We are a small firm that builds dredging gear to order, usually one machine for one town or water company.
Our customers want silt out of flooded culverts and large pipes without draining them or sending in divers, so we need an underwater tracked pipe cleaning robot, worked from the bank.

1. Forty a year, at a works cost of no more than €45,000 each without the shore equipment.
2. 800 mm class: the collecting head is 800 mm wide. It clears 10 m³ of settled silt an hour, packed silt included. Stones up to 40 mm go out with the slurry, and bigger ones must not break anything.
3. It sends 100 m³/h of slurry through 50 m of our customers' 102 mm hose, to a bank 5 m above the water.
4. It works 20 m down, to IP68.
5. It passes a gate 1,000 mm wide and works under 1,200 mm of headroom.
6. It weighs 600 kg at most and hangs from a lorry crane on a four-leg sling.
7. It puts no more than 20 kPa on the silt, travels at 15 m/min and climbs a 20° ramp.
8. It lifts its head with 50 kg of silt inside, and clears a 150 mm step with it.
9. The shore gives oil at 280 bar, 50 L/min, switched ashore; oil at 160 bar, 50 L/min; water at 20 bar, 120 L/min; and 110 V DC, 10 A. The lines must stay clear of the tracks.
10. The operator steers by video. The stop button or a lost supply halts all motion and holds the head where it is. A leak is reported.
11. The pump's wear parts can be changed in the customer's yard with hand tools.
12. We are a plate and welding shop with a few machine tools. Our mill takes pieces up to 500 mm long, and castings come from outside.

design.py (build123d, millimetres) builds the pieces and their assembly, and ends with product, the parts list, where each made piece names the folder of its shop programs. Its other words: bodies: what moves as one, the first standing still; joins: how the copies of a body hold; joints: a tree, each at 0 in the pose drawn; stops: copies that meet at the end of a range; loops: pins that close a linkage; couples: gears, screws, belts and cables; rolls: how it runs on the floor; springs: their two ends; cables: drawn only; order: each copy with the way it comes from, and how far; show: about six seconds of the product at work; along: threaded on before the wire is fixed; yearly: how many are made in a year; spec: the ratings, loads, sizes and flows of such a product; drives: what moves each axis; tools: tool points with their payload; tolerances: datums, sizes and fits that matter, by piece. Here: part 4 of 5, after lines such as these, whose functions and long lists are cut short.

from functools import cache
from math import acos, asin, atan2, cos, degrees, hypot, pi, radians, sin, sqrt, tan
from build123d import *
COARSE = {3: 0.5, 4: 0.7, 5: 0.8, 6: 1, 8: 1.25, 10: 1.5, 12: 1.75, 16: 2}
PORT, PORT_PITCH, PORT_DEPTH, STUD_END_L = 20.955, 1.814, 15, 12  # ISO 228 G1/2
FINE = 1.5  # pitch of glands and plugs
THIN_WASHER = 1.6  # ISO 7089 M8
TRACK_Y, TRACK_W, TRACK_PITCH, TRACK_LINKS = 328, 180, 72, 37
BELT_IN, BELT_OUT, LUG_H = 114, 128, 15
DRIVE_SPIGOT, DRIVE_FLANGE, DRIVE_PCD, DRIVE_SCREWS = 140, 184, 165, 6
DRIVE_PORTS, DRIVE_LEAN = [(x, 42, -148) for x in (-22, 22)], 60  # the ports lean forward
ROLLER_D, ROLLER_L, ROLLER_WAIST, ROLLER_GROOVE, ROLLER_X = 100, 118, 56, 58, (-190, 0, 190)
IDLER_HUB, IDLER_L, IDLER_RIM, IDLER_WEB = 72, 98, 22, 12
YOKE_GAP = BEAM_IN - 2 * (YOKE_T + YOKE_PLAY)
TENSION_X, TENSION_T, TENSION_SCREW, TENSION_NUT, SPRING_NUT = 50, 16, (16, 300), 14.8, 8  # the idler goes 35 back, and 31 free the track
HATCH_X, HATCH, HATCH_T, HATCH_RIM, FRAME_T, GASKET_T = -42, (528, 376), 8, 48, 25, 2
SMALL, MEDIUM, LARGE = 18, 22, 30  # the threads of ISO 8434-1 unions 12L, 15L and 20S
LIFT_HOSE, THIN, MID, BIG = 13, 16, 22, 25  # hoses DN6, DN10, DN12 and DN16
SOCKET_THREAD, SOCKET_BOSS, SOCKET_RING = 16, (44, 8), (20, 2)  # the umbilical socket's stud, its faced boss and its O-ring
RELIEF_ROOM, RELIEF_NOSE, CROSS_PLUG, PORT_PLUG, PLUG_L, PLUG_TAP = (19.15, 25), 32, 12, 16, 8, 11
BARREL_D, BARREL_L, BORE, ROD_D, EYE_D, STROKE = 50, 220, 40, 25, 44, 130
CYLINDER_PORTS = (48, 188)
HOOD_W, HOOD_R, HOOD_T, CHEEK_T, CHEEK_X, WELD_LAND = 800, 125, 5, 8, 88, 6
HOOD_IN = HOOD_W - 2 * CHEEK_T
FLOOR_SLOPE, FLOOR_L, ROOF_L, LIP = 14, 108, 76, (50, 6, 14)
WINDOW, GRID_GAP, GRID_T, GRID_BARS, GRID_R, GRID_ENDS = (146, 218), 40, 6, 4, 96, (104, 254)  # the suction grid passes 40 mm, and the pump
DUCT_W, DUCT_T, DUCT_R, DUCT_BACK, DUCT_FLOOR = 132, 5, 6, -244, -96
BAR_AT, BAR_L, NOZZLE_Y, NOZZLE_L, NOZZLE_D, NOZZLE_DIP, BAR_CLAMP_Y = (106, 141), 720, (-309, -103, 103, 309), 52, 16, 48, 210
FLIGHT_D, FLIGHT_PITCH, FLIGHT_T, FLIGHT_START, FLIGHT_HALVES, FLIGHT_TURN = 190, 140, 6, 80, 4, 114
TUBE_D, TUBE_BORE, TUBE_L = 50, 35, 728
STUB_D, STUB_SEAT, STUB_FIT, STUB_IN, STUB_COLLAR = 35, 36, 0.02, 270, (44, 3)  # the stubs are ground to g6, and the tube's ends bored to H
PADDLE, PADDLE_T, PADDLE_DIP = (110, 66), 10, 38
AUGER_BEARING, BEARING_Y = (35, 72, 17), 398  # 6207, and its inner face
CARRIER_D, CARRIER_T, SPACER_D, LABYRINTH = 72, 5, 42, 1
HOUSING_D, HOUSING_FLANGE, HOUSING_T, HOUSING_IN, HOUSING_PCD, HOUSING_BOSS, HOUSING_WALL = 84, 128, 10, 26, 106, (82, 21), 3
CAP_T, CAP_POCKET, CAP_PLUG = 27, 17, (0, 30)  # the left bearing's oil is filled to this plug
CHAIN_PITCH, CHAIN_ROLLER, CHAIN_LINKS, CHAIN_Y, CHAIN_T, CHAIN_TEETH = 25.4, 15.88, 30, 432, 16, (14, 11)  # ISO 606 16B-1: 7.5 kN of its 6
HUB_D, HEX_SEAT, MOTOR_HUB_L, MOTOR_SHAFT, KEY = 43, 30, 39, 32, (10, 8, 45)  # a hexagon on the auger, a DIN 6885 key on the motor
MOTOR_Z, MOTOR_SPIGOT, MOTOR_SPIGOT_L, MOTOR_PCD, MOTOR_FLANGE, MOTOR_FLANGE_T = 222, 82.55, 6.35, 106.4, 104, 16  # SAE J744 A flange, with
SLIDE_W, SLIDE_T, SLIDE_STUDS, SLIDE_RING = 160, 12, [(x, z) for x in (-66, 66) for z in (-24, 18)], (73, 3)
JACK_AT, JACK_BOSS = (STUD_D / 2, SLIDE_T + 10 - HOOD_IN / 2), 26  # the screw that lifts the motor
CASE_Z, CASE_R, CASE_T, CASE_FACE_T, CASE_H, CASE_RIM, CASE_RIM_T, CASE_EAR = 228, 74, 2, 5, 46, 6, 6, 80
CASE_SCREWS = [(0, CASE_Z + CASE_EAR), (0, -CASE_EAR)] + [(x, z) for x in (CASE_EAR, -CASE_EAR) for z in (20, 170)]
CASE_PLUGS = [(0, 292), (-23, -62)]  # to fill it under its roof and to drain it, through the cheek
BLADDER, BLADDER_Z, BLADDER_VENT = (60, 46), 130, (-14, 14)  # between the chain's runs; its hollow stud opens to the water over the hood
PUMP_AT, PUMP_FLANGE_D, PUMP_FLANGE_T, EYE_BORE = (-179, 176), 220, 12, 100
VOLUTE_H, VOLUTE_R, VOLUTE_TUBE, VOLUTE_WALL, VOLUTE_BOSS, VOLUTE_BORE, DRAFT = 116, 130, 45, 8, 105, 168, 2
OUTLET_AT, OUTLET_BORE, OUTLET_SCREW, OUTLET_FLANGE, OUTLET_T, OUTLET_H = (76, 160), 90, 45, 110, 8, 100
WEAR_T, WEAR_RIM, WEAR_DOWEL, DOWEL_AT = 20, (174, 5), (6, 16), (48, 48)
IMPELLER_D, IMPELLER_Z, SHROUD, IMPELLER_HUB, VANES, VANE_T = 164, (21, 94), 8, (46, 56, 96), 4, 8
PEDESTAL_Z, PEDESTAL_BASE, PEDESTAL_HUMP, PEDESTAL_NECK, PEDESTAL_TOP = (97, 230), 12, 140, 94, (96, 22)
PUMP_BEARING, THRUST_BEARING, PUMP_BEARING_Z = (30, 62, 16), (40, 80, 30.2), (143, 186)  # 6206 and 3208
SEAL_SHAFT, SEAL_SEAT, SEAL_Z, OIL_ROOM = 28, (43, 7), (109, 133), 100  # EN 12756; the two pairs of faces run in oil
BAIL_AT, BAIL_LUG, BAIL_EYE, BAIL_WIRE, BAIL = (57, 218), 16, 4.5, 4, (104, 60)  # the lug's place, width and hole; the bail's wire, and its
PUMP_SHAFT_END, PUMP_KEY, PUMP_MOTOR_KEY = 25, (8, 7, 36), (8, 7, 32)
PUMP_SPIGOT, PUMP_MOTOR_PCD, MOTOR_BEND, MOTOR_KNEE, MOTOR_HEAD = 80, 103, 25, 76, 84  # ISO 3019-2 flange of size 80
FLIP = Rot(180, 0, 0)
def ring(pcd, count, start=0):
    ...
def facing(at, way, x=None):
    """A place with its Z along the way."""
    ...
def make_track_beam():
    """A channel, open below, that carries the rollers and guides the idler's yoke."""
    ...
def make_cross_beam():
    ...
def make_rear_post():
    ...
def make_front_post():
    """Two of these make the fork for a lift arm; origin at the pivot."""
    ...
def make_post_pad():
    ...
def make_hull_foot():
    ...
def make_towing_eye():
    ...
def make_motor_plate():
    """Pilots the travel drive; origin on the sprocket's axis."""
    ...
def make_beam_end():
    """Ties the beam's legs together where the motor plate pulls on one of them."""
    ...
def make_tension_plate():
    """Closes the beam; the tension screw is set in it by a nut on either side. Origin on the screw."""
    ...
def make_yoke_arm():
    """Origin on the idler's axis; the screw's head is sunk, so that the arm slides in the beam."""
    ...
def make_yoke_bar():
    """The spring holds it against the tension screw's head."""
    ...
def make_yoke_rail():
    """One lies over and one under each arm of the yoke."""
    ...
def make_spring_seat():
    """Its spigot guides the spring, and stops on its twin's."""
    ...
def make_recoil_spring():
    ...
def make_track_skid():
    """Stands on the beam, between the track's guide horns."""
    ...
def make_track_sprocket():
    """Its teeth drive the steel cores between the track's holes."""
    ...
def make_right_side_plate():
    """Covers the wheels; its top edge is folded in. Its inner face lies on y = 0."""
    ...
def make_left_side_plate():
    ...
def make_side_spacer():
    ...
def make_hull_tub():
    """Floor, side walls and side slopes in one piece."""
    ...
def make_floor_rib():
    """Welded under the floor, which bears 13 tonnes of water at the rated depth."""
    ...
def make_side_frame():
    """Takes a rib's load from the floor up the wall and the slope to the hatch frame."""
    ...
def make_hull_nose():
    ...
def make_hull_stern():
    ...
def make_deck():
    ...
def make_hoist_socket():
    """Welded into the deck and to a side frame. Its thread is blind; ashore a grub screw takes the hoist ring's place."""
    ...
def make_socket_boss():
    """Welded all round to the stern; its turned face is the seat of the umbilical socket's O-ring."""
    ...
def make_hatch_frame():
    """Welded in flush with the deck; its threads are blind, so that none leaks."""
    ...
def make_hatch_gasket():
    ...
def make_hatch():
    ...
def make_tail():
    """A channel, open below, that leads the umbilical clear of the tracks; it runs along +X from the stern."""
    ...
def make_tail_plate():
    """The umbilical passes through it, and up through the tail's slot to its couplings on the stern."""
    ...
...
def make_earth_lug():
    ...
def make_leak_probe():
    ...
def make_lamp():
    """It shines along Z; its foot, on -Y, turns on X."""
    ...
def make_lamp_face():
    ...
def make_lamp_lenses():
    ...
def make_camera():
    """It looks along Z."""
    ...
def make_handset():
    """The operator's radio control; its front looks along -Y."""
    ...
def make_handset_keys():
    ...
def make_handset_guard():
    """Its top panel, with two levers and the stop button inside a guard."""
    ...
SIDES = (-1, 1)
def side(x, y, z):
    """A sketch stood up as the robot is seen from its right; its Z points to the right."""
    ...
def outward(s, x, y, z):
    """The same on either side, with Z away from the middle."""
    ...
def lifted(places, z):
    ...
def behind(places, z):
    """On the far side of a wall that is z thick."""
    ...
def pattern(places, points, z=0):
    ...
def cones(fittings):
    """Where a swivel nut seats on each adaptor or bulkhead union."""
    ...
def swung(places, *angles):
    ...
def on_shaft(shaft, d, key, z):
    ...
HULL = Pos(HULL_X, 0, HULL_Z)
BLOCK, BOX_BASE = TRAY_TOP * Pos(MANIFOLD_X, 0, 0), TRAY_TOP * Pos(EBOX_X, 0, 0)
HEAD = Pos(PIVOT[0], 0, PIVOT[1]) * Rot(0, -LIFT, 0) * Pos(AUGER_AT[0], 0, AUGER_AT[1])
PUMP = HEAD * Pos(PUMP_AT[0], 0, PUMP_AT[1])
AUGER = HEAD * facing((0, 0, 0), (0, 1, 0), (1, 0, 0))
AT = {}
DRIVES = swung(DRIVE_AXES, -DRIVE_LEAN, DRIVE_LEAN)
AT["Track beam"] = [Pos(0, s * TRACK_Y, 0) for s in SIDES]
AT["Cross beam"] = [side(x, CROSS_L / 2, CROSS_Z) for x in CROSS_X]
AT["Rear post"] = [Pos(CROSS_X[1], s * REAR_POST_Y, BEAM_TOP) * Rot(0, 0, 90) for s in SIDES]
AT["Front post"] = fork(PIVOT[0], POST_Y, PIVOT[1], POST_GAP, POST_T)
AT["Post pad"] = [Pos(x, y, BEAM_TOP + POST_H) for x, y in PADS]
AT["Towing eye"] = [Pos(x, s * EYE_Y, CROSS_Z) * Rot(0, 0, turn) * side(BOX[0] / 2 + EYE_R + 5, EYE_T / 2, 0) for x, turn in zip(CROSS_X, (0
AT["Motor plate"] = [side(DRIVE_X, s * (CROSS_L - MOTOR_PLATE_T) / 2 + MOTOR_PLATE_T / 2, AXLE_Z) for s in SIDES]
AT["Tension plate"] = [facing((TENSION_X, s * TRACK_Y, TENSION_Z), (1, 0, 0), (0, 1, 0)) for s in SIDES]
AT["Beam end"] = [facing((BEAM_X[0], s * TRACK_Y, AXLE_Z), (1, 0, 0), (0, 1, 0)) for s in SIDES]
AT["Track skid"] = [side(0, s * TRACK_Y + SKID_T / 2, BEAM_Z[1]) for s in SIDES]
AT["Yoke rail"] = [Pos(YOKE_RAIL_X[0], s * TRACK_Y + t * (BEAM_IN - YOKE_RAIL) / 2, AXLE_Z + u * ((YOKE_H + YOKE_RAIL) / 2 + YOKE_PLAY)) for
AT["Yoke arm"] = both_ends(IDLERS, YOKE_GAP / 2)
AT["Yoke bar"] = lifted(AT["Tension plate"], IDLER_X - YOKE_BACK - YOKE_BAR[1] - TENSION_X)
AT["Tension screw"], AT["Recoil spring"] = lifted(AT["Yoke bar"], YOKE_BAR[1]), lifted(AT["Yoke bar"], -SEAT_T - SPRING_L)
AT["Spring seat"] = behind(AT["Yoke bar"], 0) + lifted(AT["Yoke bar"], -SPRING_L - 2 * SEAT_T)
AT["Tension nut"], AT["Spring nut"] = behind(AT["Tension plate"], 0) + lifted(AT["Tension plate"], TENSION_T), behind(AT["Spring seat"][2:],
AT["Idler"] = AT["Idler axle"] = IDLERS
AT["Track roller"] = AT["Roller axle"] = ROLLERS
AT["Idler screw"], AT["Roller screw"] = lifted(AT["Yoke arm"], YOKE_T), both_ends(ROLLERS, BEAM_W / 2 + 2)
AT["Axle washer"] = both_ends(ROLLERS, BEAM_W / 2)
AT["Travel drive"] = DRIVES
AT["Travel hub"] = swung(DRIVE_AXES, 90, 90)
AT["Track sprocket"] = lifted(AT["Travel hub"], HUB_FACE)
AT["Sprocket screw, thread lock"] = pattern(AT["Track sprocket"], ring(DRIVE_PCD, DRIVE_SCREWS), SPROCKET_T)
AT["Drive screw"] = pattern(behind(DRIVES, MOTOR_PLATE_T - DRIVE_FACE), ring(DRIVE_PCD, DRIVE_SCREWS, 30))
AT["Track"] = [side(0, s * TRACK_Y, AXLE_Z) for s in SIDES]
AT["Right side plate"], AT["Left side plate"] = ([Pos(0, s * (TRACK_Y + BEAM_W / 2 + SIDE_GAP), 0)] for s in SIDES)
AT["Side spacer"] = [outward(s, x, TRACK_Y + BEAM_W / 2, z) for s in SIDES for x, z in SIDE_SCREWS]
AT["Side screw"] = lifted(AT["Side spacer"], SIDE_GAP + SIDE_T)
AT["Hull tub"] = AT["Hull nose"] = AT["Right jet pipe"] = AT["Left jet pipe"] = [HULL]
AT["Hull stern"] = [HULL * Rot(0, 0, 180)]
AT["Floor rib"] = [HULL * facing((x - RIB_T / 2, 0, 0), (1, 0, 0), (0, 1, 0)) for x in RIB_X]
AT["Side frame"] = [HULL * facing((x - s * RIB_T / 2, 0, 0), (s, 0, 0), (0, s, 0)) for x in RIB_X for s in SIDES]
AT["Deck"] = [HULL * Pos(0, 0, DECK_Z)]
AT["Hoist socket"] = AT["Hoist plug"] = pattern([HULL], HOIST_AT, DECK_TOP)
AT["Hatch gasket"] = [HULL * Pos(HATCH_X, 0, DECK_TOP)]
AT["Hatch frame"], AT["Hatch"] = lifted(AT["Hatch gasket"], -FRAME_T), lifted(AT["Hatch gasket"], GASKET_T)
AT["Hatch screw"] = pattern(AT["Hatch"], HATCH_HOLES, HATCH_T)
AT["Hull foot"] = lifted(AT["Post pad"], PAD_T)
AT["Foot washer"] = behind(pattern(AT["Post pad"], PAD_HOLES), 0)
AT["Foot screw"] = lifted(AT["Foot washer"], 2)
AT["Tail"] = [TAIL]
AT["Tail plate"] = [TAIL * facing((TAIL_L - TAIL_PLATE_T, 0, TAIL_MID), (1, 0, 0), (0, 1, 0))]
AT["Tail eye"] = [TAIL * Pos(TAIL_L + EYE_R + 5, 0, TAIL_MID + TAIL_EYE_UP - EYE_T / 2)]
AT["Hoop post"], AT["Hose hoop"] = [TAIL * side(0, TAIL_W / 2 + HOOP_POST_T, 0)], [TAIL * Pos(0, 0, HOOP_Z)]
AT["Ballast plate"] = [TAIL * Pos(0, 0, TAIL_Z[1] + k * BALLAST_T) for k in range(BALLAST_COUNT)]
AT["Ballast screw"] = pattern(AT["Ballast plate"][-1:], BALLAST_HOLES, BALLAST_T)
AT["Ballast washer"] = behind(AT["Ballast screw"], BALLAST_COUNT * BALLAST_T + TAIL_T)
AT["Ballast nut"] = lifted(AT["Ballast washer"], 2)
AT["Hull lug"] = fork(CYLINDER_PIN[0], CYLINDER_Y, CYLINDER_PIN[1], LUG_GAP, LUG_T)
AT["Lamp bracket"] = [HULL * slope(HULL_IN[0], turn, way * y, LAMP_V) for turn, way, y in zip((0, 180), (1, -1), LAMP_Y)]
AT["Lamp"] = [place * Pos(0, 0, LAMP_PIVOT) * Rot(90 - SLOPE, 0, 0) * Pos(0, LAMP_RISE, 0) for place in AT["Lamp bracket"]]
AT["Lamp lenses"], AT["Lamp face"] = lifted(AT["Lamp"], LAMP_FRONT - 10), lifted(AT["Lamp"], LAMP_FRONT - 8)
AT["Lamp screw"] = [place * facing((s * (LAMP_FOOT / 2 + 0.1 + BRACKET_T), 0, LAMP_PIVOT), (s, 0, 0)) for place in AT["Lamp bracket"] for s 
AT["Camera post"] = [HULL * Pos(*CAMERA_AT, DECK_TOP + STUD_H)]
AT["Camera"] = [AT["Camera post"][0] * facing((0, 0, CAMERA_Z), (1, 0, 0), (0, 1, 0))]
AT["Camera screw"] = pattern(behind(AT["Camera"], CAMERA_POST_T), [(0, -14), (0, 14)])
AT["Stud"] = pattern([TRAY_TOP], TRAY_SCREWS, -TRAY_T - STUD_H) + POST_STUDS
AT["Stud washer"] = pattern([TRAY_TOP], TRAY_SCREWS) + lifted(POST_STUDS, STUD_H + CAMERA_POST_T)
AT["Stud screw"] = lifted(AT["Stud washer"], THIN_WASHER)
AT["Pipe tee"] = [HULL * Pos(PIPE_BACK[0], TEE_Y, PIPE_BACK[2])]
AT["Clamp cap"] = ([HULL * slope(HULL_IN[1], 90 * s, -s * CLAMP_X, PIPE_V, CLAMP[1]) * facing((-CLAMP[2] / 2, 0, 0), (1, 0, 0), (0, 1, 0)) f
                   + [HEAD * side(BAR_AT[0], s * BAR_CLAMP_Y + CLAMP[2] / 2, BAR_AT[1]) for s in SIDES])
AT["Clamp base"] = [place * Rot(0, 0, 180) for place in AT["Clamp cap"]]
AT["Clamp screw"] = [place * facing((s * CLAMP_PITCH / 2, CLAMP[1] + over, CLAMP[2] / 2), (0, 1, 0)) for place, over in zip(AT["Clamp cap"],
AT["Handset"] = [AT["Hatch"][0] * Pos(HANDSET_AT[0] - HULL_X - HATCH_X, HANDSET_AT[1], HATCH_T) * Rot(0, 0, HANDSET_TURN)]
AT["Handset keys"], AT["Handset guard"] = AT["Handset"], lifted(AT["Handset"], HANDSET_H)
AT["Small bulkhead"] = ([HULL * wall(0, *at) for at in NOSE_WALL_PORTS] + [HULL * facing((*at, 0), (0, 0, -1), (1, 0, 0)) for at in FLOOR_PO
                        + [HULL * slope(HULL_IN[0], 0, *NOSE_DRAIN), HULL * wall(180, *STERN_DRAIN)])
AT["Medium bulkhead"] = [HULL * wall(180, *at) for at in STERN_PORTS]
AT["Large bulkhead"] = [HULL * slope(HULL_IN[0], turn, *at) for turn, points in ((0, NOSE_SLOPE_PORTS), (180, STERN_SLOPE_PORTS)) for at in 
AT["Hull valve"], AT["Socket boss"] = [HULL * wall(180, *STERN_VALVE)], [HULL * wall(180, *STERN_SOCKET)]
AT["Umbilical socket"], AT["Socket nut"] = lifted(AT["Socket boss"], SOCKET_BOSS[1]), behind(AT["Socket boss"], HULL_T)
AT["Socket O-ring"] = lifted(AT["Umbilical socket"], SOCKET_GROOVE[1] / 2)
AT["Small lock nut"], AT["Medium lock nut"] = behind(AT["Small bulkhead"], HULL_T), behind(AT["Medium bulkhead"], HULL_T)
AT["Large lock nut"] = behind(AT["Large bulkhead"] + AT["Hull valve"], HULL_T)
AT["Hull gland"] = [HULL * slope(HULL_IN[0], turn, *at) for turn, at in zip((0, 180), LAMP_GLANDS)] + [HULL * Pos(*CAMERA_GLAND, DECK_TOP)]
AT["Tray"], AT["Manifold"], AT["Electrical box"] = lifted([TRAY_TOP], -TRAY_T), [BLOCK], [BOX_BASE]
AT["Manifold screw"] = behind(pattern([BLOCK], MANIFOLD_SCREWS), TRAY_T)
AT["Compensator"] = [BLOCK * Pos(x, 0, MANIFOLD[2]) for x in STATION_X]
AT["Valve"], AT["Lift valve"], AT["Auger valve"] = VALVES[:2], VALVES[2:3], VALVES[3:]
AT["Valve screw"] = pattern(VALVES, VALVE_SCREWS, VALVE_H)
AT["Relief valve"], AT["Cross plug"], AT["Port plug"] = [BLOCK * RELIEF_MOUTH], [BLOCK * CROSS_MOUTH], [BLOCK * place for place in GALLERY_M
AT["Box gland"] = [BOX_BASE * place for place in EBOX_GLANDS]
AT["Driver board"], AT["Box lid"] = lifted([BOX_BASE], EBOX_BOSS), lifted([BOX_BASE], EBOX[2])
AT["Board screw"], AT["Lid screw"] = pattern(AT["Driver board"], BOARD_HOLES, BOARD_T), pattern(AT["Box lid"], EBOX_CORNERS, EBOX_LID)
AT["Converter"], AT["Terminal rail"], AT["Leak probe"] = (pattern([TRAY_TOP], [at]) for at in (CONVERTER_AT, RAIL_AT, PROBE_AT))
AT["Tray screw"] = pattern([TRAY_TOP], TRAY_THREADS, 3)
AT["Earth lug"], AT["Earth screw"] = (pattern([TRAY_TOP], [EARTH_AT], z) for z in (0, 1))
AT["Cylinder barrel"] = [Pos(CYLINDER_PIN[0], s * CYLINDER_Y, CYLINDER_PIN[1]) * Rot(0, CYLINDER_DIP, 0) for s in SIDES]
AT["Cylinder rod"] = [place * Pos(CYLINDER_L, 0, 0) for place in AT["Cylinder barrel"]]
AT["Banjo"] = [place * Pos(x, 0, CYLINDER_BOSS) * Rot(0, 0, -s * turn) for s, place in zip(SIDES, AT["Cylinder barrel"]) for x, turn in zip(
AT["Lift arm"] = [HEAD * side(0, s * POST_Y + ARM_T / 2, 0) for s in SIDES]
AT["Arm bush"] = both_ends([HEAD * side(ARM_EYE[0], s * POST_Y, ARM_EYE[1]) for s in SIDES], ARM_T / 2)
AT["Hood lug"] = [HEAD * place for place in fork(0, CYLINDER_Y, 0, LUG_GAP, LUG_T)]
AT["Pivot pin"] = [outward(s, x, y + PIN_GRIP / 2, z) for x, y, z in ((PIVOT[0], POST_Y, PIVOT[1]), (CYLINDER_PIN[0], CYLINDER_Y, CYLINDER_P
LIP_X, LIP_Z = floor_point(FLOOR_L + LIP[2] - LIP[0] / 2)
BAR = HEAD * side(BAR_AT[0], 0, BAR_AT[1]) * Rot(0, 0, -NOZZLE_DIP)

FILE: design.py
AT["Hood shell"] = AT["Duct back"] = AT["Duct front"] = [HEAD]
AT["Wear lip"] = [HEAD * Pos(LIP_X, s * LIP_L / 2, LIP_Z) * Rot(0, FLOOR_SLOPE, 0) * Rot(0, 0, 90) * FLIP for s in SIDES]
AT["Grid bar"] = [HEAD * side(0, (k - (GRID_BARS - 1) / 2) * (GRID_GAP + GRID_T) + GRID_T / 2, 0) for k in range(GRID_BARS)]
AT["Right cheek"], AT["Left cheek"] = [HEAD * side(0, -HOOD_IN / 2, 0)], [HEAD * side(0, HOOD_W / 2, 0)]
AT["Duct side"] = [HEAD * side(0, y, 0) for y in (-DUCT_W / 2, DUCT_W / 2 + DUCT_T)]
AT["Pump flange"] = lifted([PUMP], -PUMP_FLANGE_T)
AT["Bar bracket"] = [HEAD * Pos(BAR_AT[0], s * BAR_CLAMP_Y, BAR_AT[1]) for s in SIDES]
AT["Jet bar"], AT["Jet nozzle"] = [BAR], [BAR * facing((0, 0, y), (1, 0, 0)) for y in NOZZLE_Y]

# ---- Auger and its chain
SPINDLE = HEAD * side(0, 0, 0) * Rot(0, 0, degrees(atan2(*chain_rollers()[0][::-1])) - 5 * 360 / CHAIN_TEETH[0])
TOP_ROLLER = max(chain_rollers(), key=lambda p: p[1])
AT["Auger tube"] = AT["Drive stub"] = [SPINDLE]
AT["Idle stub"] = [SPINDLE * FLIP]
AT["Right flight"], AT["Left flight"] = ([AUGER * Pos(0, 0, s * (FLIGHT_START + k * FLIGHT_PITCH / 2)) * Rot(0, 0, FLIGHT_TURN + 180 * k) * Rot(90 - 90 * s, 0, 0) for k in range(FLIGHT_HALVES)] for s in SIDES)
AT["Paddle"] = [AUGER * Rot(0, 0, PADDLE_DIP + turn) * side(TUBE_D / 2, PADDLE_T / 2, 0) for turn in (0, 180)]
AT["Cross bolt"] = [SPINDLE * place for place in BOLT_HEADS]
AT["Cross washer"] = behind(AT["Cross bolt"], TUBE_D)
AT["Cross nut"] = lifted(AT["Cross washer"], 2)
STUBS = AT["Drive stub"] + AT["Idle stub"]
AT["Seal carrier"], AT["Bearing spacer"], AT["Carrier O-ring"] = (lifted(STUBS, CARRIER_Y + z) for z in (0, CARRIER_T, SEAL_RECESS[1] / 2))
AT["Auger seal ring"] = lifted(STUBS, SEAL_Y)
AT["Auger seal"], AT["Stub washer"] = behind(AT["Auger seal ring"], 0), lifted(AT["Idle stub"], BEARING_OUT)
AT["Bearing housing"] = [HEAD * outward(s, 0, HOOD_W / 2, 0) for s in SIDES]
AT["Auger bearing inner"] = AT["Auger bearing outer"] = lifted(AT["Bearing housing"], HOUSING_SEAT)
AT["Auger circlip"] = lifted(AT["Bearing housing"], HOUSING_CLIP_Z)
AT["Bearing cap"] = lifted(AT["Bearing housing"][1:], HOUSING_T)
AT["Cap O-ring"], AT["Cap plug"] = lifted(AT["Bearing cap"], SEAL_RECESS[1] / 2), pattern(AT["Bearing cap"], [CAP_PLUG], CAP_T)
AT["Housing screw"], AT["Cap screw"] = pattern(AT["Bearing housing"][:1], HOUSING_HOLES, HOUSING_T), pattern(AT["Bearing cap"], HOUSING_HOLES, CAP_T)
AT["Auger sprocket"] = lifted([SPINDLE], BEARING_OUT)
AT["Auger motor"] = AT["Motor slide"] = [HEAD * side(0, SLIDE_T - HOOD_IN / 2, MOTOR_Z)]
AT["Auger motor shaft"] = [AT["Auger motor"][0] * Rot(0, 0, degrees(atan2(TOP_ROLLER[1] - MOTOR_Z, TOP_ROLLER[0])))]
AT["Motor sprocket"] = lifted(AT["Auger motor shaft"], MOTOR_HUB)

AT["Jack boss"], AT["Jack nut"], AT["Jack screw"] = (pattern([HEAD], [JACK_AT], z) for z in (HOOD_R, HOOD_R + JACK_BOSS, MOTOR_Z - MOTOR_FLANGE / 2 - HEX[8][1]))
AT["Motor screw"], AT["Slide stud"] = pattern(AT["Motor slide"], MOTOR_HOLES, SLIDE_T), pattern(AT["Motor slide"], SLIDE_STUDS, SLIDE_T + CHEEK_T)
AT["Motor washer"] = behind(AT["Motor screw"], SLIDE_T + MOTOR_FLANGE_T)
AT["Motor nut"] = lifted(AT["Motor washer"], 2)
AT["Slide washer"] = behind(AT["Slide stud"], SLIDE_T + CHEEK_T)
AT["Slide nut"] = lifted(AT["Slide washer"], THIN_WASHER)
AT["Pilot O-ring"], AT["Slide O-ring"] = lifted(AT["Motor slide"], SEAL_RECESS[1] / 2), lifted(AT["Motor slide"], SLIDE_T - SLIDE_GROOVE[1] / 2)
AT["End washer"] = behind(AT["Pivot pin"], PIN_L) + lifted(AT["Auger sprocket"], HUB_L) + lifted(AT["Motor sprocket"], MOTOR_HUB_L)
AT["End screw, thread lock"] = lifted(AT["End washer"] + AT["Stub washer"], WASHER_T)
AT["Chain"] = [HEAD * side(0, -CHAIN_Y, 0)]
AT["Case gasket"] = [HEAD * side(0, -HOOD_W / 2, 0)]
AT["Case rim"] = lifted(AT["Case gasket"], GASKET_T)
AT["Case band"] = [AT["Case rim"][0] * Pos(0, z, CASE_RIM_T) * Rot(0, 0, turn) for z, turn in ((0, 0), (CASE_Z, 180))]
AT["Case face"] = lifted(AT["Case rim"], CASE_RIM_T + CASE_H)
AT["Case screw"] = pattern(AT["Case rim"], CASE_SCREWS, CASE_RIM_T)
AT["Case plug"] = behind(pattern(AT["Right cheek"], CASE_PLUGS), 0)
AT["Case bladder"] = pattern(AT["Right cheek"], [(0, BLADDER_Z)], CHEEK_T)
AT["Bladder nut"] = behind([AT["Case bladder"][0] * BLADDER_STUD], CHEEK_T)

# ---- Pump
AT["Volute"] = AT["Wear plate"] = AT["Impeller"] = AT["Pedestal"] = AT["Pump shaft"] = AT["Seal cover"] = [PUMP]
AT["Oil plug"], AT["Wear dowel"] = [PUMP * place for place in OIL_PLUGS], pattern([PUMP], [DOWEL_AT], DOWEL_HOLE[1] - 2 - WEAR_DOWEL[1])
AT["Pump bail"] = [PUMP * Pos(BAIL_AT[0], 0, BAIL_AT[1] - (BAIL_EYE - BAIL_WIRE) / 2)]
AT["Volute screw"] = behind(pattern([PUMP], FOOT_HOLES), PUMP_FLANGE_T)
AT["Pedestal screw"] = pattern([PUMP], PEDESTAL_HOLES, VOLUTE_H + PEDESTAL_BASE)
AT["Pedestal O-ring"], AT["Cover O-ring"] = lifted([PUMP], ORING_Z), lifted([PUMP], COVER_Z + SEAL_RECESS[1] / 2)
AT["Pump circlip"], AT["Shaft circlip"] = lifted([PUMP], CIRCLIP_Z), behind(lifted([PUMP], PUMP_BEARING_Z[1]), 0)
AT["Pump bearing inner"] = AT["Pump bearing outer"] = lifted([PUMP], PUMP_BEARING_Z[0])
AT["Thrust bearing inner"] = AT["Thrust bearing outer"] = lifted([PUMP], PUMP_BEARING_Z[1])
AT["Seal head"] = lifted([PUMP], SEAL_Z[0])
AT["Seal seat"] = lifted([PUMP], SEAL_Z[1]) + behind(AT["Seal head"], 0)
AT["Cover screw"] = behind(pattern([PUMP], COVER_HOLES, PEDESTAL_Z[0]), 0)
AT["Pump key"] = [on_shaft(PUMP, PUMP_SHAFT_END, PUMP_KEY, PUMP_KEY_Z)]
AT["Impeller washer"] = behind(lifted([PUMP], IMPELLER_HUB[1]), 0)
AT["Impeller screw, thread lock"] = lifted(AT["Impeller washer"], WASHER_T)
AT["Pump motor"] = AT["Pump motor shaft"] = lifted([PUMP], PEDESTAL_Z[1])
AT["Pump motor plug"] = lifted([AT["Pump motor"][0] * PUMP_MOTOR_BOSS], 4)
AT["Motor O-ring"] = lifted(AT["Pump motor"], -SEAL_RECESS[1] / 2)
AT["Pump motor screw"] = pattern(AT["Pump motor"], PUMP_MOTOR_HOLES, PUMP_MOTOR_T)
AT["Outlet gasket"] = pattern([PUMP], [OUTLET_AT], VOLUTE_H)
AT["Outlet flange"] = lifted(AT["Outlet gasket"], GASKET_T)
AT["Outlet stub"], AT["Outlet screw"] = lifted(AT["Outlet flange"], OUTLET_T), pattern(AT["Outlet flange"], OUTLET_HOLES, OUTLET_T)

# ---- Adaptors, and the cones that the hoses are screwed on to
PUMP_MOTOR_MOUTHS = [AT["Pump motor"][0] * place for place in PUMP_MOTOR_PORTS]
AT["Small adaptor"] = ([BLOCK * place for place in WORK_PORTS] + [drive * facing(at, (0, 1, 0)) for drive in DRIVES for at in DRIVE_PORTS] + [drive * DRIVE_DRAIN for drive in DRIVES]
                       + [AT["Auger motor"][0] * place for place in AUGER_MOTOR_PORTS] + PUMP_MOTOR_MOUTHS[2:])
AT["Medium adaptor"] = ([BLOCK * place for place in FEED_PORTS] + [HULL * facing(pipe_path(s)[0], (1, 0, 0)) for s in SIDES]
                        + [HEAD * facing((BAR_AT[0], s * BAR_L / 2, BAR_AT[1]), (0, s, 0), (0, 0, 1)) for s in SIDES])
AT["Large adaptor"], AT["Water coupling"] = PUMP_MOTOR_MOUTHS[:2], [AT["Pipe tee"][0] * WATER_PORT]
ON_BLOCK, ON_DRIVES, ON_DRAINS, ON_AUGER, ON_PUMP = (cones(AT["Small adaptor"][a:b]) for a, b in ((0, 8), (8, 12), (12, 14), (14, 17), (17, 18)))
ON_FEEDS, ON_PIPES, ON_BAR = (cones(AT["Medium adaptor"][k:k + 2]) for k in (0, 2, 4))
NOSE_OUT, FLOOR_OUT, DRAIN_OUT = (cones(AT["Small bulkhead"][a:b]) for a, b in ((0, 6), (6, 10), (10, 12)))
NOSE_IN, FLOOR_IN, DRAIN_IN = (behind(AT["Small bulkhead"][a:b], UNION_IN) for a, b in ((0, 6), (6, 10), (10, 12)))
STERN_IN, SLOPE_OUT = behind(AT["Medium bulkhead"], UNION_IN), cones(AT["Large bulkhead"])

# ---- Tees: the cylinders' piston and rod sides; the drains at the pump motor, the stern and the left drive
AT["Hose tee"] = swung([NOSE_IN[2], NOSE_IN[5], ON_PUMP[0], DRAIN_OUT[1], ON_DRAINS[1]], 0, 180, 90, -90, -30)
RUNS, BRANCHES = ([tee * end for tee in AT["Hose tee"]] for end in (TEE_RUN, TEE_BRANCH))

# ---- Hose ends, and the couplings for the umbilical
LIFT_ENDS_IN_HULL = NOSE_IN[3:4] + RUNS[:2] + BRANCHES[:2]
ENDS_IN_HULL = NOSE_IN[:2] + FLOOR_IN[1:3] + DRAIN_IN[1:] + LIFT_ENDS_IN_HULL
ENDS_ON_HULL, ENDS_ON_PUMP = NOSE_OUT + FLOOR_OUT + DRAIN_OUT[:1] + BRANCHES[3:4], [RUNS[2], BRANCHES[2]]
ENDS_ON_DRIVES = ON_DRIVES + [ON_DRAINS[0], RUNS[4], BRANCHES[4]]
AT["Lift hose end"] = ON_BLOCK[4:6] + LIFT_ENDS_IN_HULL + NOSE_OUT[2:]
AT["Small hose end"] = [place for place in ON_BLOCK + ENDS_IN_HULL + ENDS_ON_HULL + ENDS_ON_DRIVES + ENDS_ON_PUMP if place not in AT["Lift hose end"]]
AT["Medium hose end"], AT["Large hose end"] = ON_FEEDS + STERN_IN + ON_PIPES, SLOPE_OUT[:1]
AT["Small elbow"], AT["Lift elbow"] = swung([FLOOR_IN[0], FLOOR_IN[3], DRAIN_IN[0]], 0, 0, -90), swung(NOSE_IN[4:5], 180)
AT["Large elbow"] = swung(behind(AT["Large bulkhead"], UNION_IN) + SLOPE_OUT[1:2], -110, -105, -50, -110, 75)
AT["Motor elbow"], AT["Drain elbow"], AT["Jet elbow"] = ON_AUGER[:2], ON_AUGER[2:], ON_BAR
AT["Pressure elbow"], AT["Return elbow"] = ([place] for place in swung(cones(AT["Large adaptor"]), 245, 205))
AT["Supply elbow"], AT["Tank elbow"] = ([place] for place in swung(SLOPE_OUT[2:], -70, -100))
AT["Medium coupling"], AT["Small coupling"] = cones(AT["Medium bulkhead"]), RUNS[3:4]


if __name__ == "__main__":
    assembly = Compound(children=[
        *[place * make_track_beam() for place in AT["Track beam"]],  # Track beam
        *[place * make_cross_beam() for place in AT["Cross beam"]],  # Cross beam
        *[place * make_rear_post() for place in AT["Rear post"]],  # Rear post
        *[place * make_front_post() for place in AT["Front post"]],  # Front post
        *[place * make_post_pad() for place in AT["Post pad"]],  # Post pad
        *[place * make_towing_eye() for place in AT["Towing eye"]],  # Towing eye
        *[place * make_motor_plate() for place in AT["Motor plate"]],  # Motor plate
        *[place * make_beam_end() for place in AT["Beam end"]],  # Beam end
        *[place * make_tension_plate() for place in AT["Tension plate"]],  # Tension plate
        *[place * make_yoke_arm() for place in AT["Yoke arm"]],  # Yoke arm
        *[place * make_yoke_bar() for place in AT["Yoke bar"]],  # Yoke bar
        *[place * make_yoke_rail() for place in AT["Yoke rail"]],  # Yoke rail
        *[place * make_spring_seat() for place in AT["Spring seat"]],  # Spring seat
        *[place * make_recoil_spring() for place in AT["Recoil spring"]],  # Recoil spring
        *[place * make_track_skid() for place in AT["Track skid"]],  # Track skid
        *[place * make_track_sprocket() for place in AT["Track sprocket"]],  # Track sprocket
        *[place * make_right_side_plate() for place in AT["Right side plate"]],  # Right side plate
        *[place * make_left_side_plate() for place in AT["Left side plate"]],  # Left side plate
        *[place * make_side_spacer() for place in AT["Side spacer"]],  # Side spacer
        *[place * make_hull_tub() for place in AT["Hull tub"]],  # Hull tub
        *[place * make_floor_rib() for place in AT["Floor rib"]],  # Floor rib
        *[place * make_side_frame() for place in AT["Side frame"]],  # Side frame
        *[place * make_hull_nose() for place in AT["Hull nose"]],  # Hull nose
        *[place * make_hull_stern() for place in AT["Hull stern"]],  # Hull stern
        *[place * make_deck() for place in AT["Deck"]],  # Deck
        *[place * make_hoist_socket() for place in AT["Hoist socket"]],  # Hoist socket
        *[place * make_socket_boss() for place in AT["Socket boss"]],  # Socket boss
        *[place * make_hatch_frame() for place in AT["Hatch frame"]],  # Hatch frame
        *[place * make_hatch_gasket() for place in AT["Hatch gasket"]],  # Hatch gasket
        *[place * make_hatch() for place in AT["Hatch"]],  # Hatch
        *[place * make_hull_foot() for place in AT["Hull foot"]],  # Hull foot
        *[place * make_tail() for place in AT["Tail"]],  # Tail
        *[place * make_tail_plate() for place in AT["Tail plate"]],  # Tail plate
        *[place * make_tail_eye() for place in AT["Tail eye"]],  # Tail eye
        *[place * make_hoop_post() for place in AT["Hoop post"]],  # Hoop post
        *[place * make_hose_hoop() for place in AT["Hose hoop"]],  # Hose hoop
        *[place * make_ballast_plate() for place in AT["Ballast plate"]],  # Ballast plate
        *[place * make_hull_lug() for place in AT["Hull lug"]],  # Hull lug
        *[place * make_lamp_bracket() for place in AT["Lamp bracket"]],  # Lamp bracket
        *[place * make_camera_post() for place in AT["Camera post"]],  # Camera post
        *[place * make_stud() for place in AT["Stud"]],  # Stud
        *[place * make_jack_boss() for place in AT["Jack boss"]],  # Jack boss
        *[place * make_right_jet_pipe() for place in AT["Right jet pipe"]],  # Right jet pipe
        *[place * make_left_jet_pipe() for place in AT["Left jet pipe"]],  # Left jet pipe
        *[place * make_clamp_base() for place in AT["Clamp base"]],  # Clamp base
        *[place * make_clamp_cap() for place in AT["Clamp cap"]],  # Clamp cap
        *[place * make_tray() for place in AT["Tray"]],  # Tray
        *[place * make_manifold() for place in AT["Manifold"]],  # Manifold
        *[place * make_driver_board() for place in AT["Driver board"]],  # Driver board
        *[place * make_lift_arm() for place in AT["Lift arm"]],  # Lift arm
        *[place * make_arm_bush() for place in AT["Arm bush"]],  # Arm bush
        *[place * make_pivot_pin() for place in AT["Pivot pin"]],  # Pivot pin
        *[place * make_end_washer() for place in AT["End washer"]],  # End washer
        *[place * make_hood_lug() for place in AT["Hood lug"]],  # Hood lug
        *[place * make_hood_shell() for place in AT["Hood shell"]],  # Hood shell
        *[place * make_grid_bar() for place in AT["Grid bar"]],  # Grid bar
        *[place * make_wear_lip() for place in AT["Wear lip"]],  # Wear lip
        *[place * make_right_cheek() for place in AT["Right cheek"]],  # Right cheek
        *[place * make_left_cheek() for place in AT["Left cheek"]],  # Left cheek
        *[place * make_motor_slide() for place in AT["Motor slide"]],  # Motor slide
        *[place * make_duct_back() for place in AT["Duct back"]],  # Duct back
        *[place * make_duct_front() for place in AT["Duct front"]],  # Duct front
        *[place * make_duct_side() for place in AT["Duct side"]],  # Duct side
        *[place * make_pump_flange() for place in AT["Pump flange"]],  # Pump flange
        *[place * make_bar_bracket() for place in AT["Bar bracket"]],  # Bar bracket
        *[place * make_jet_bar() for place in AT["Jet bar"]],  # Jet bar
        *[place * make_jet_nozzle() for place in AT["Jet nozzle"]],  # Jet nozzle
        *[place * make_auger_tube() for place in AT["Auger tube"]],  # Auger tube
        *[place * make_right_flight() for place in AT["Right flight"]],  # Right flight
        *[place * make_left_flight() for place in AT["Left flight"]],  # Left flight
        *[place * make_paddle() for place in AT["Paddle"]],  # Paddle
        *[place * make_drive_stub() for place in AT["Drive stub"]],  # Drive stub
        *[place * make_idle_stub() for place in AT["Idle stub"]],  # Idle stub
        *[place * make_bearing_housing() for place in AT["Bearing housing"]],  # Bearing housing
        *[place * make_seal_carrier() for place in AT["Seal carrier"]],  # Seal carrier
        *[place * make_bearing_spacer() for place in AT["Bearing spacer"]],  # Bearing spacer
        *[place * make_stub_washer() for place in AT["Stub washer"]],  # Stub washer
        *[place * make_bearing_cap() for place in AT["Bearing cap"]],  # Bearing cap
        *[place * make_auger_sprocket() for place in AT["Auger sprocket"]],  # Auger sprocket
        *[place * make_motor_sprocket() for place in AT["Motor sprocket"]],  # Motor sprocket
        *[place * make_case_gasket() for place in AT["Case gasket"]],  # Case gasket
        *[place * make_case_rim() for place in AT["Case rim"]],  # Case rim
        *[place * make_case_band() for place in AT["Case band"]],  # Case band
        *[place * make_case_face() for place in AT["Case face"]],  # Case face
        *[place * make_volute() for place in AT["Volute"]],  # Volute
        *[place * make_wear_plate() for place in AT["Wear plate"]],  # Wear plate
        *[place * make_impeller() for place in AT["Impeller"]],  # Impeller
        *[place * make_pedestal() for place in AT["Pedestal"]],  # Pedestal
        *[place * make_pump_bail() for place in AT["Pump bail"]],  # Pump bail
        *[place * make_seal_cover() for place in AT["Seal cover"]],  # Seal cover
        *[place * make_pump_shaft() for place in AT["Pump shaft"]],  # Pump shaft
        *[place * make_impeller_washer() for place in AT["Impeller washer"]],  # Impeller washer
        *[place * make_outlet_gasket() for place in AT["Outlet gasket"]],  # Outlet gasket
        *[place * make_outlet_flange() for place in AT["Outlet flange"]],  # Outlet flange
        *[place * make_outlet_stub() for place in AT["Outlet stub"]],  # Outlet stub
        *[place * make_track() for place in AT["Track"]],  # Track
        *[place * make_idler() for place in AT["Idler"]],  # Idler
        *[place * make_axle(YOKE_GAP) for place in AT["Idler axle"]],  # Idler axle
        *[place * make_track_roller() for place in AT["Track roller"]],  # Track roller
        *[place * make_axle(ROLLER_AXLE_L) for place in AT["Roller axle"]],  # Roller axle
        *[place * make_travel_drive() for place in AT["Travel drive"]],  # Travel drive
        *[place * make_travel_hub() for place in AT["Travel hub"]],  # Travel hub
        *[place * make_chain() for place in AT["Chain"]],  # Chain
        *[place * make_auger_motor() for place in AT["Auger motor"]],  # Auger motor
        *[place * make_auger_motor_shaft() for place in AT["Auger motor shaft"]],  # Auger motor shaft
        *[place * make_pump_motor() for place in AT["Pump motor"]],  # Pump motor
        *[place * make_pump_motor_shaft() for place in AT["Pump motor shaft"]],  # Pump motor shaft
        *[place * make_pump_motor_plug() for place in AT["Pump motor plug"]],  # Pump motor plug
        *[place * make_seal_seat() for place in AT["Seal seat"]],  # Seal seat
        *[place * make_seal_head() for place in AT["Seal head"]],  # Seal head

        *[place * make_cylinder_barrel() for place in AT["Cylinder barrel"]],  # Cylinder barrel
        *[place * make_cylinder_rod() for place in AT["Cylinder rod"]],  # Cylinder rod
        *[place * make_banjo() for place in AT["Banjo"]],  # Banjo
        *[place * make_hose_tee() for place in AT["Hose tee"]],  # Hose tee
        *[place * make_pipe_tee() for place in AT["Pipe tee"]],  # Pipe tee
        *[place * make_valve() for place in AT["Valve"]],  # Valve
        *[place * make_valve() for place in AT["Lift valve"]],  # Lift valve
        *[place * make_valve() for place in AT["Auger valve"]],  # Auger valve
        *[place * make_compensator() for place in AT["Compensator"]],  # Compensator
        *[place * make_relief_valve() for place in AT["Relief valve"]],  # Relief valve
        *[place * make_plug(PORT_PLUG) for place in AT["Port plug"]],  # Port plug
        *[place * make_plug(CROSS_PLUG) for place in AT["Cross plug"]],  # Cross plug
        *[place * make_plug(CROSS_PLUG) for place in AT["Oil plug"]],  # Oil plug
        *[place * make_plug(CROSS_PLUG) for place in AT["Case plug"]],  # Case plug
        *[place * make_plug(CROSS_PLUG) for place in AT["Cap plug"]],  # Cap plug
        *[place * make_case_bladder() for place in AT["Case bladder"]],  # Case bladder
        *[place * make_hull_valve() for place in AT["Hull valve"]],  # Hull valve
        *[place * make_water_coupling() for place in AT["Water coupling"]],  # Water coupling
        *[place * make_earth_lug() for place in AT["Earth lug"]],  # Earth lug
        *[place * make_electrical_box() for place in AT["Electrical box"]],  # Electrical box
        *[place * make_box_lid() for place in AT["Box lid"]],  # Box lid
        *[place * make_converter() for place in AT["Converter"]],  # Converter
        *[place * make_terminal_rail() for place in AT["Terminal rail"]],  # Terminal rail
        *[place * make_leak_probe() for place in AT["Leak probe"]],  # Leak probe
        *[place * make_lamp() for place in AT["Lamp"]],  # Lamp
        *[place * make_lamp_face() for place in AT["Lamp face"]],  # Lamp face
        *[place * make_lamp_lenses() for place in AT["Lamp lenses"]],  # Lamp lenses
        *[place * make_camera() for place in AT["Camera"]],  # Camera
        *[place * make_handset() for place in AT["Handset"]],  # Handset
        *[place * make_handset_keys() for place in AT["Handset keys"]],  # Handset keys
        *[place * make_handset_guard() for place in AT["Handset guard"]],  # Handset guard
        *[place * make_umbilical_socket() for place in AT["Umbilical socket"]],  # Umbilical socket
        *[place * make_adaptor(SMALL) for place in AT["Small adaptor"]],  # Small adaptor
        *[place * make_adaptor(MEDIUM) for place in AT["Medium adaptor"]],  # Medium adaptor
        *[place * make_adaptor(LARGE) for place in AT["Large adaptor"]],  # Large adaptor
        *[place * make_bulkhead(SMALL) for place in AT["Small bulkhead"]],  # Small bulkhead
        *[place * make_bulkhead(MEDIUM) for place in AT["Medium bulkhead"]],  # Medium bulkhead
        *[place * make_bulkhead(LARGE) for place in AT["Large bulkhead"]],  # Large bulkhead
        *[place * make_nut(SMALL, UNION_HEX[SMALL], LOCK_NUT) for place in AT["Small lock nut"]],  # Small lock nut
        *[place * make_nut(MEDIUM, UNION_HEX[MEDIUM], LOCK_NUT) for place in AT["Medium lock nut"]],  # Medium lock nut
        *[place * make_nut(LARGE, UNION_HEX[LARGE], LOCK_NUT) for place in AT["Large lock nut"]],  # Large lock nut
        *[place * make_hose_end(LIFT_HOSE) for place in AT["Lift hose end"]],  # Lift hose end
        *[place * make_hose_end(THIN) for place in AT["Small hose end"]],  # Small hose end
        *[place * make_hose_end(MID) for place in AT["Medium hose end"]],  # Medium hose end
        *[place * make_hose_end(BIG) for place in AT["Large hose end"]],  # Large hose end
        *[place * make_quick_coupling(SMALL) for place in AT["Small coupling"]],  # Small coupling
        *[place * make_quick_coupling(MEDIUM) for place in AT["Medium coupling"]],  # Medium coupling
        *[place * make_hose_elbow(*ELBOWS["Small elbow"]) for place in AT["Small elbow"]],  # Small elbow
        *[place * make_hose_elbow(*ELBOWS["Lift elbow"]) for place in AT["Lift elbow"]],  # Lift elbow
        *[place * make_hose_elbow(*ELBOWS["Large elbow"]) for place in AT["Large elbow"]],  # Large elbow
        *[place * make_hose_elbow(*ELBOWS["Motor elbow"]) for place in AT["Motor elbow"]],  # Motor elbow
        *[place * make_hose_elbow(*ELBOWS["Drain elbow"]) for place in AT["Drain elbow"]],  # Drain elbow
        *[place * make_hose_elbow(*ELBOWS["Jet elbow"]) for place in AT["Jet elbow"]],  # Jet elbow
        *[place * make_hose_elbow(*ELBOWS["Pressure elbow"]) for place in AT["Pressure elbow"]],  # Pressure elbow
        *[place * make_hose_elbow(*ELBOWS["Return elbow"]) for place in AT["Return elbow"]],  # Return elbow
        *[place * make_stern_elbow(*STERN_ELBOWS["Supply elbow"]) for place in AT["Supply elbow"]],  # Supply elbow
        *[place * make_stern_elbow(*STERN_ELBOWS["Tank elbow"]) for place in AT["Tank elbow"]],  # Tank elbow
        *[place * make_gland(12) for place in AT["Hull gland"]],  # Hull gland
        *[place * make_gland(12) for place in AT["Box gland"]],  # Box gland
        *[place * make_inner_ring(AUGER_BEARING) for place in AT["Auger bearing inner"]],  # Auger bearing inner
        *[place * make_outer_ring(AUGER_BEARING) for place in AT["Auger bearing outer"]],  # Auger bearing outer
        *[place * make_floating_seal() for place in AT["Auger seal"]],  # Auger seal
        *[place * make_floating_seal() for place in AT["Auger seal ring"]],  # Auger seal ring
        *[place * make_inner_ring(PUMP_BEARING) for place in AT["Pump bearing inner"]],  # Pump bearing inner
        *[place * make_outer_ring(PUMP_BEARING) for place in AT["Pump bearing outer"]],  # Pump bearing outer
        *[place * make_inner_ring(THRUST_BEARING) for place in AT["Thrust bearing inner"]],  # Thrust bearing inner
        *[place * make_outer_ring(THRUST_BEARING) for place in AT["Thrust bearing outer"]],  # Thrust bearing outer
        *[place * make_o_ring(163, 3) for place in AT["Pedestal O-ring"]],  # Pedestal O-ring
        *[place * make_o_ring(PUMP_SPIGOT, 2) for place in AT["Motor O-ring"]],  # Motor O-ring
        *[place * make_o_ring(OIL_ROOM, 2) for place in AT["Cover O-ring"]],  # Cover O-ring
        *[place * make_o_ring(82, 2) for place in AT["Pilot O-ring"]],  # Pilot O-ring
        *[place * make_o_ring(*SLIDE_RING) for place in AT["Slide O-ring"]],  # Slide O-ring
        *[place * make_o_ring(STUB_D, 2) for place in AT["Carrier O-ring"]],  # Carrier O-ring
        *[place * make_o_ring(HOUSING_BOSS[0], 2) for place in AT["Cap O-ring"]],  # Cap O-ring
        *[place * make_o_ring(*SOCKET_RING) for place in AT["Socket O-ring"]],  # Socket O-ring
        *[place * make_dowel() for place in AT["Wear dowel"]],  # Wear dowel
        *[place * make_key(PUMP_KEY) for place in AT["Pump key"]],  # Pump key
        *[place * make_circlip(CIRCLIP_GROOVE) for place in AT["Pump circlip"]],  # Pump circlip
        *[place * make_shaft_circlip() for place in AT["Shaft circlip"]],  # Shaft circlip
        *[place * make_circlip(HOUSING_GROOVE) for place in AT["Auger circlip"]],  # Auger circlip
        *[place * make_ring(8.4, 16, THIN_WASHER) for place in AT["Stud washer"]],  # Stud washer
        *[place * make_ring(8.4, 16, THIN_WASHER) for place in AT["Slide washer"]],  # Slide washer
        *[place * make_nut(8, 13, 6.8) for place in AT["Jack nut"]],  # Jack nut
        *[place * make_nut(8, 13, 6.8) for place in AT["Slide nut"]],  # Slide nut
        *[place * make_nut(16, 24, TENSION_NUT) for place in AT["Tension nut"]],  # Tension nut
        *[place * make_nut(16, 24, SPRING_NUT) for place in AT["Spring nut"]],  # Spring nut
        *[place * make_nut(10, 16, 11.4) for place in AT["Cross nut"]],  # Cross nut
        *[place * make_nut(10, 16, 11.4) for place in AT["Motor nut"]],  # Motor nut
        *[place * make_nut(10, 16, 11.4) for place in AT["Ballast nut"]],  # Ballast nut
        *[place * make_nut(SOCKET_THREAD, 24, LOCK_NUT) for place in AT["Socket nut"]],  # Socket nut
        *[place * make_nut(CROSS_PLUG, 18, 6) for place in AT["Bladder nut"]],  # Bladder nut
        *[place * make_ring(10.5, 20, 2) for place in AT["Cross washer"]],  # Cross washer
        *[place * make_ring(10.5, 20, 2) for place in AT["Motor washer"]],  # Motor washer
        *[place * make_ring(10.5, 20, 2) for place in AT["Ballast washer"]],  # Ballast washer
        *[place * make_ring(10.5, 20, 2) for place in AT["Axle washer"]],  # Axle washer
        *[place * make_ring(10.5, 20, 2) for place in AT["Foot washer"]],  # Foot washer
        *[place * make_screw("Tension screw") for place in AT["Tension screw"]],  # Tension screw
        *[place * make_screw("Idler screw") for place in AT["Idler screw"]],  # Idler screw
        *[place * make_screw("Roller screw") for place in AT["Roller screw"]],  # Roller screw
        *[place * make_screw("Sprocket screw, thread lock") for place in AT["Sprocket screw, thread lock"]],  # Sprocket screw, thread lock
        *[place * make_screw("Drive screw") for place in AT["Drive screw"]],  # Drive screw
        *[place * make_screw("Side screw") for place in AT["Side screw"]],  # Side screw
        *[place * make_screw("Hatch screw") for place in AT["Hatch screw"]],  # Hatch screw
        *[place * make_screw("Ballast screw") for place in AT["Ballast screw"]],  # Ballast screw
        *[place * make_screw("Foot screw") for place in AT["Foot screw"]],  # Foot screw
        *[place * make_screw("Lamp screw") for place in AT["Lamp screw"]],  # Lamp screw
        *[place * make_screw("Camera screw") for place in AT["Camera screw"]],  # Camera screw
        *[place * make_screw("Stud screw") for place in AT["Stud screw"]],  # Stud screw
        *[place * make_screw("Clamp screw") for place in AT["Clamp screw"]],  # Clamp screw
        *[place * make_screw("Manifold screw") for place in AT["Manifold screw"]],  # Manifold screw
        *[place * make_screw("Valve screw") for place in AT["Valve screw"]],  # Valve screw
        *[place * make_screw("Board screw") for place in AT["Board screw"]],  # Board screw
        *[place * make_screw("Lid screw") for place in AT["Lid screw"]],  # Lid screw
        *[place * make_screw("Tray screw") for place in AT["Tray screw"]],  # Tray screw
        *[place * make_screw("Earth screw") for place in AT["Earth screw"]],  # Earth screw
        *[place * make_screw("Jack screw") for place in AT["Jack screw"]],  # Jack screw
        *[place * make_fit_bolt() for place in AT["Cross bolt"]],  # Cross bolt
        *[place * make_screw("Housing screw") for place in AT["Housing screw"]],  # Housing screw
        *[place * make_screw("Cap screw") for place in AT["Cap screw"]],  # Cap screw
        *[place * make_screw("Motor screw") for place in AT["Motor screw"]],  # Motor screw
        *[place * make_screw("End screw, thread lock") for place in AT["End screw, thread lock"]],  # End screw, thread lock
        *[place * make_screw("Case screw") for place in AT["Case screw"]],  # Case screw
        *[place * make_screw("Volute screw") for place in AT["Volute screw"]],  # Volute screw
        *[place * make_screw("Pedestal screw") for place in AT["Pedestal screw"]],  # Pedestal screw
        *[place * make_screw("Impeller screw, thread lock") for place in AT["Impeller screw, thread lock"]],  # Impeller screw, thread lock
        *[place * make_screw("Pump motor screw") for place in AT["Pump motor screw"]],  # Pump motor screw
        *[place * make_screw("Outlet screw") for place in AT["Outlet screw"]],  # Outlet screw
        *[place * make_screw("Cover screw") for place in AT["Cover screw"]],  # Cover screw
        *[place * make_screw("Slide stud") for place in AT["Slide stud"]],  # Slide stud
        *[place * make_screw("Hoist plug") for place in AT["Hoist plug"]],  # Hoist plug
    ])


# ================================================================ Product
GREEN, BLACK, YELLOW, BLUE = "#86c226 paint", "#141414 paint", "#d6be16 paint", "#4a80b4 paint"
S235, S355, V4A, ZINC = "mild steel S235", "structural steel S355", "stainless steel 316", "zinc steel"
CHROME_STEEL = "stainless steel 420"


def made(material, finish, *names):
    return {name: {"folder": name.lower().replace(" ", "_"), "material": material, "finish": finish} for name in names}


def bought(what, finish=ZINC, grams=None, threads=None, material="steel", **more):
    return {"bought": what, "finish": finish, "material": material, **({"grams": grams} if grams else {}), **({"threads": threads} if threads else {}), **more}


def xyz(v, digits=3):
    return [round(c, digits) for c in v]


def threads(places, d, length, male=False, pitch=None):
    """Threads that run down each place's -Z."""
    return [{"male": male, "d": d, "pitch": pitch or COARSE[d], "from": xyz(p.position), "to": xyz((p * Pos(0, 0, -length)).position)} for p in places]


def ports(places):
    return threads(places, PORT, PORT_DEPTH, pitch=PORT_PITCH)


def union(size, places=(Pos(),), length=NUT_GRIP, male=False):
    return threads(places, size, length, male, UNION_PITCH[size])


STUD_THREAD, SIZE_NAMES = threads([Pos()], PORT, STUD_END_L, True, PORT_PITCH), {SMALL: "Small", MEDIUM: "Medium", LARGE: "Large"}
SERIES, HOSE_BORE = {SMALL: "12L", MEDIUM: "15L", LARGE: "20S"}, {LIFT_HOSE: "DN6", THIN: "DN10", MID: "DN12", BIG: "DN16"}
ROLLER, IDLER = (f"{what}, induction hardened, oil-filled, with floating face seals" for what in (f"track roller {ROLLER_D} x {ROLLER_L}", f"track idler {2 * BELT_IN} x {IDLER_RIM}"))
TRAVEL = "hydraulic travel motor 12.56 mL/rev with planetary gearbox 36.96:1, 1180 N m at 16 MPa, with balance valve and spring brake"
ORBITAL = "hydraulic orbital motor 200 mL/rev, 369 N m at 14 MPa, with relief valve"
PISTON_MOTOR = "hydraulic bent-axis piston motor 18 mL/rev, 70 N m at 26 MPa, with check valve"
RAM = f"hydraulic cylinder, bore {BORE}, rod {ROD_D}, stroke {STROKE}, 160 bar, with pilot-operated check valve"
FACE_SEAL = f"double mechanical face seal {SEAL_SHAFT} mm, silicon carbide, with spring"
FLOATING_SEAL = "floating face seal 45x58x21, lapped chilled iron rings on NBR, 3 bar"
LED_LAMP, RADIO, DIE_CAST_BOX = "underwater LED lamp 24 V 9 W IP68", "radio remote control with emergency stop and built-in 3.6 V battery", "die-cast enclosure 180 x 136 x 56 IP67 with sealed lid"

PIECES = {
    **made(S355, BLACK, "Track beam", "Cross beam", "Motor plate", "Beam end", "Tension plate", "Yoke arm", "Yoke bar", "Yoke rail", "Spring seat", "Track skid", "Towing eye", "Camera post"),
    **made("spring steel", BLACK, "Recoil spring"),
    **made(S235, BLACK, "Right side plate", "Left side plate", "Side spacer"),
    **made("alloy steel 42CrMo4", BLACK, "Track sprocket"),
    **made(S355, GREEN, "Rear post", "Front post", "Post pad", "Hull tub", "Floor rib", "Side frame", "Hull nose", "Hull stern", "Deck", "Hatch frame", "Hatch", "Hull foot", "Hull lug", "Lift arm", "Hood lug",
           "Hood shell", "Grid bar", "Right cheek", "Left cheek", "Motor slide", "Wear lip", "Auger tube", "Right flight", "Left flight", "Paddle", "Bearing housing", "Tail eye", "Hose hoop", "Hoop post"),
    **made(S235, GREEN, "Tail", "Tail plate", "Ballast plate", "Lamp bracket", "Stud", "Jack boss", "Right jet pipe", "Left jet pipe", "Clamp base", "Clamp cap", "Duct back", "Duct front", "Duct side", "Pump flange",
           "Bar bracket", "Jet bar", "Jet nozzle", "Bearing cap", "Case rim", "Case band", "Case face"),
    **made(S235, ZINC, "Tray"),
    **made(S355, "steel", "Bearing spacer"),  # it runs in oil
    **made("alloy steel 42CrMo4", "blackened steel", "Auger sprocket", "Motor sprocket"),
    **made(CHROME_STEEL, "stainless steel", "Drive stub", "Idle stub", "Pump shaft"),
    **made(V4A, GREEN, "Hoist socket", "Socket boss"),
    **made(V4A, "stainless steel", "Pivot pin", "End washer", "Stub washer", "Seal carrier", "Seal cover", "Impeller washer", "Outlet flange", "Outlet stub"),
    **made("stainless spring steel 301", "stainless steel", "Pump bail"),
    **made("phosphor bronze", "bronze", "Arm bush"),
    **made("rubber NBR", "black rubber", "Hatch gasket", "Case gasket", "Outlet gasket"),
    **made("aluminium 6061-T6", "aluminium", "Manifold"),
    **made("FR4", "green plastic", "Driver board"),
    **made("cast iron", YELLOW, "Volute", "Pedestal"),
    **made("alloy steel 42CrMo4", "#6e2f22 paint", "Impeller"),  # cast, and hardened against the grit
    **made("wear steel 450 HB", "#6e2f22 paint", "Wear plate"),
    "Track": bought(f"rubber track {TRACK_W} x {TRACK_PITCH} x {TRACK_LINKS} with steel cores", "#1d1c1a rubber", 24000, material="rubber"),
    "Track roller": bought(ROLLER, BLACK), "Roller axle": bought(ROLLER, BLACK, None, threads(axle_ends(ROLLER_AXLE_L), 10, AXLE_TAP)),
    "Idler": bought(IDLER, BLACK), "Idler axle": bought(IDLER, BLACK, None, threads(axle_ends(YOKE_GAP), 10, AXLE_TAP)),
    "Travel drive": bought(TRAVEL, BLACK, 10000, threads([facing((x, y, DRIVE_FACE), (0, 0, -1)) for x, y in ring(DRIVE_PCD, DRIVE_SCREWS, 30)], 10, DRIVE_TAP) + ports([facing(at, (0, 1, 0)) for at in DRIVE_PORTS] + [DRIVE_DRAIN])),
    "Travel hub": bought(TRAVEL, BLACK, 8000, threads(pattern([Pos()], ring(DRIVE_PCD, DRIVE_SCREWS), HUB_FACE), 10, DRIVE_TAP)),
    "Chain": bought(f"roller chain 16B-1, {CHAIN_PITCH} mm pitch, {CHAIN_LINKS} links", "blackened steel", 2060),
    "Auger motor": bought(ORBITAL, BLUE, 7100, ports(AUGER_MOTOR_PORTS)),
    "Auger motor shaft": bought(ORBITAL, "steel", None, threads([Pos(0, 0, MOTOR_END - 0.5)], 10, 20)),
    "Pump motor": bought(PISTON_MOTOR, "#34363a paint", 6000, ports(PUMP_MOTOR_PORTS)),
    "Pump motor shaft": bought(PISTON_MOTOR, "steel"), "Pump motor plug": bought(PISTON_MOTOR),
    "Seal seat": bought(FACE_SEAL, "dark grey plastic", 25, material="ceramic"),
    "Seal head": bought(FACE_SEAL, "stainless steel", 70, material=V4A),
    "Cylinder barrel": bought(RAM, BLUE, 1900, threads([Pos(x, 0, CYLINDER_BOSS) for x in CYLINDER_PORTS], 14, 11, pitch=FINE)),
    "Cylinder rod": bought(RAM, "chrome", 1200),
    "Banjo": bought("banjo hose fitting M14x1.5, DN6", "brass", 140, threads([Pos()], 14, 9, True, FINE)),

    "Hose tee": bought("swivel run tee ISO 8434-1 12L", threads=union(SMALL) + union(SMALL, [TEE_RUN, TEE_BRANCH], CONE, True)),
    **{f"{name} adaptor": bought(f"stud adaptor G1/2 with soft seal, ISO 8434-1 {SERIES[size]}", threads=STUD_THREAD + union(size, [Pos(0, 0, UNION_OUT)], CONE, True)) for size, name in SIZE_NAMES.items()},
    **{f"{name} bulkhead": bought(f"bulkhead union ISO 8434-1 {SERIES[size]} with bonded seal",
                                  threads=union(size, [Pos(0, 0, UNION_OUT)], CONE, True) + union(size, [Pos()], UNION_IN, True)) for size, name in SIZE_NAMES.items()},
    **{f"{name} lock nut": bought(f"bulkhead lock nut M{size}x{UNION_PITCH[size]}", threads=union(size, [Pos(0, 0, LOCK_NUT)], LOCK_NUT)) for size, name in SIZE_NAMES.items()},
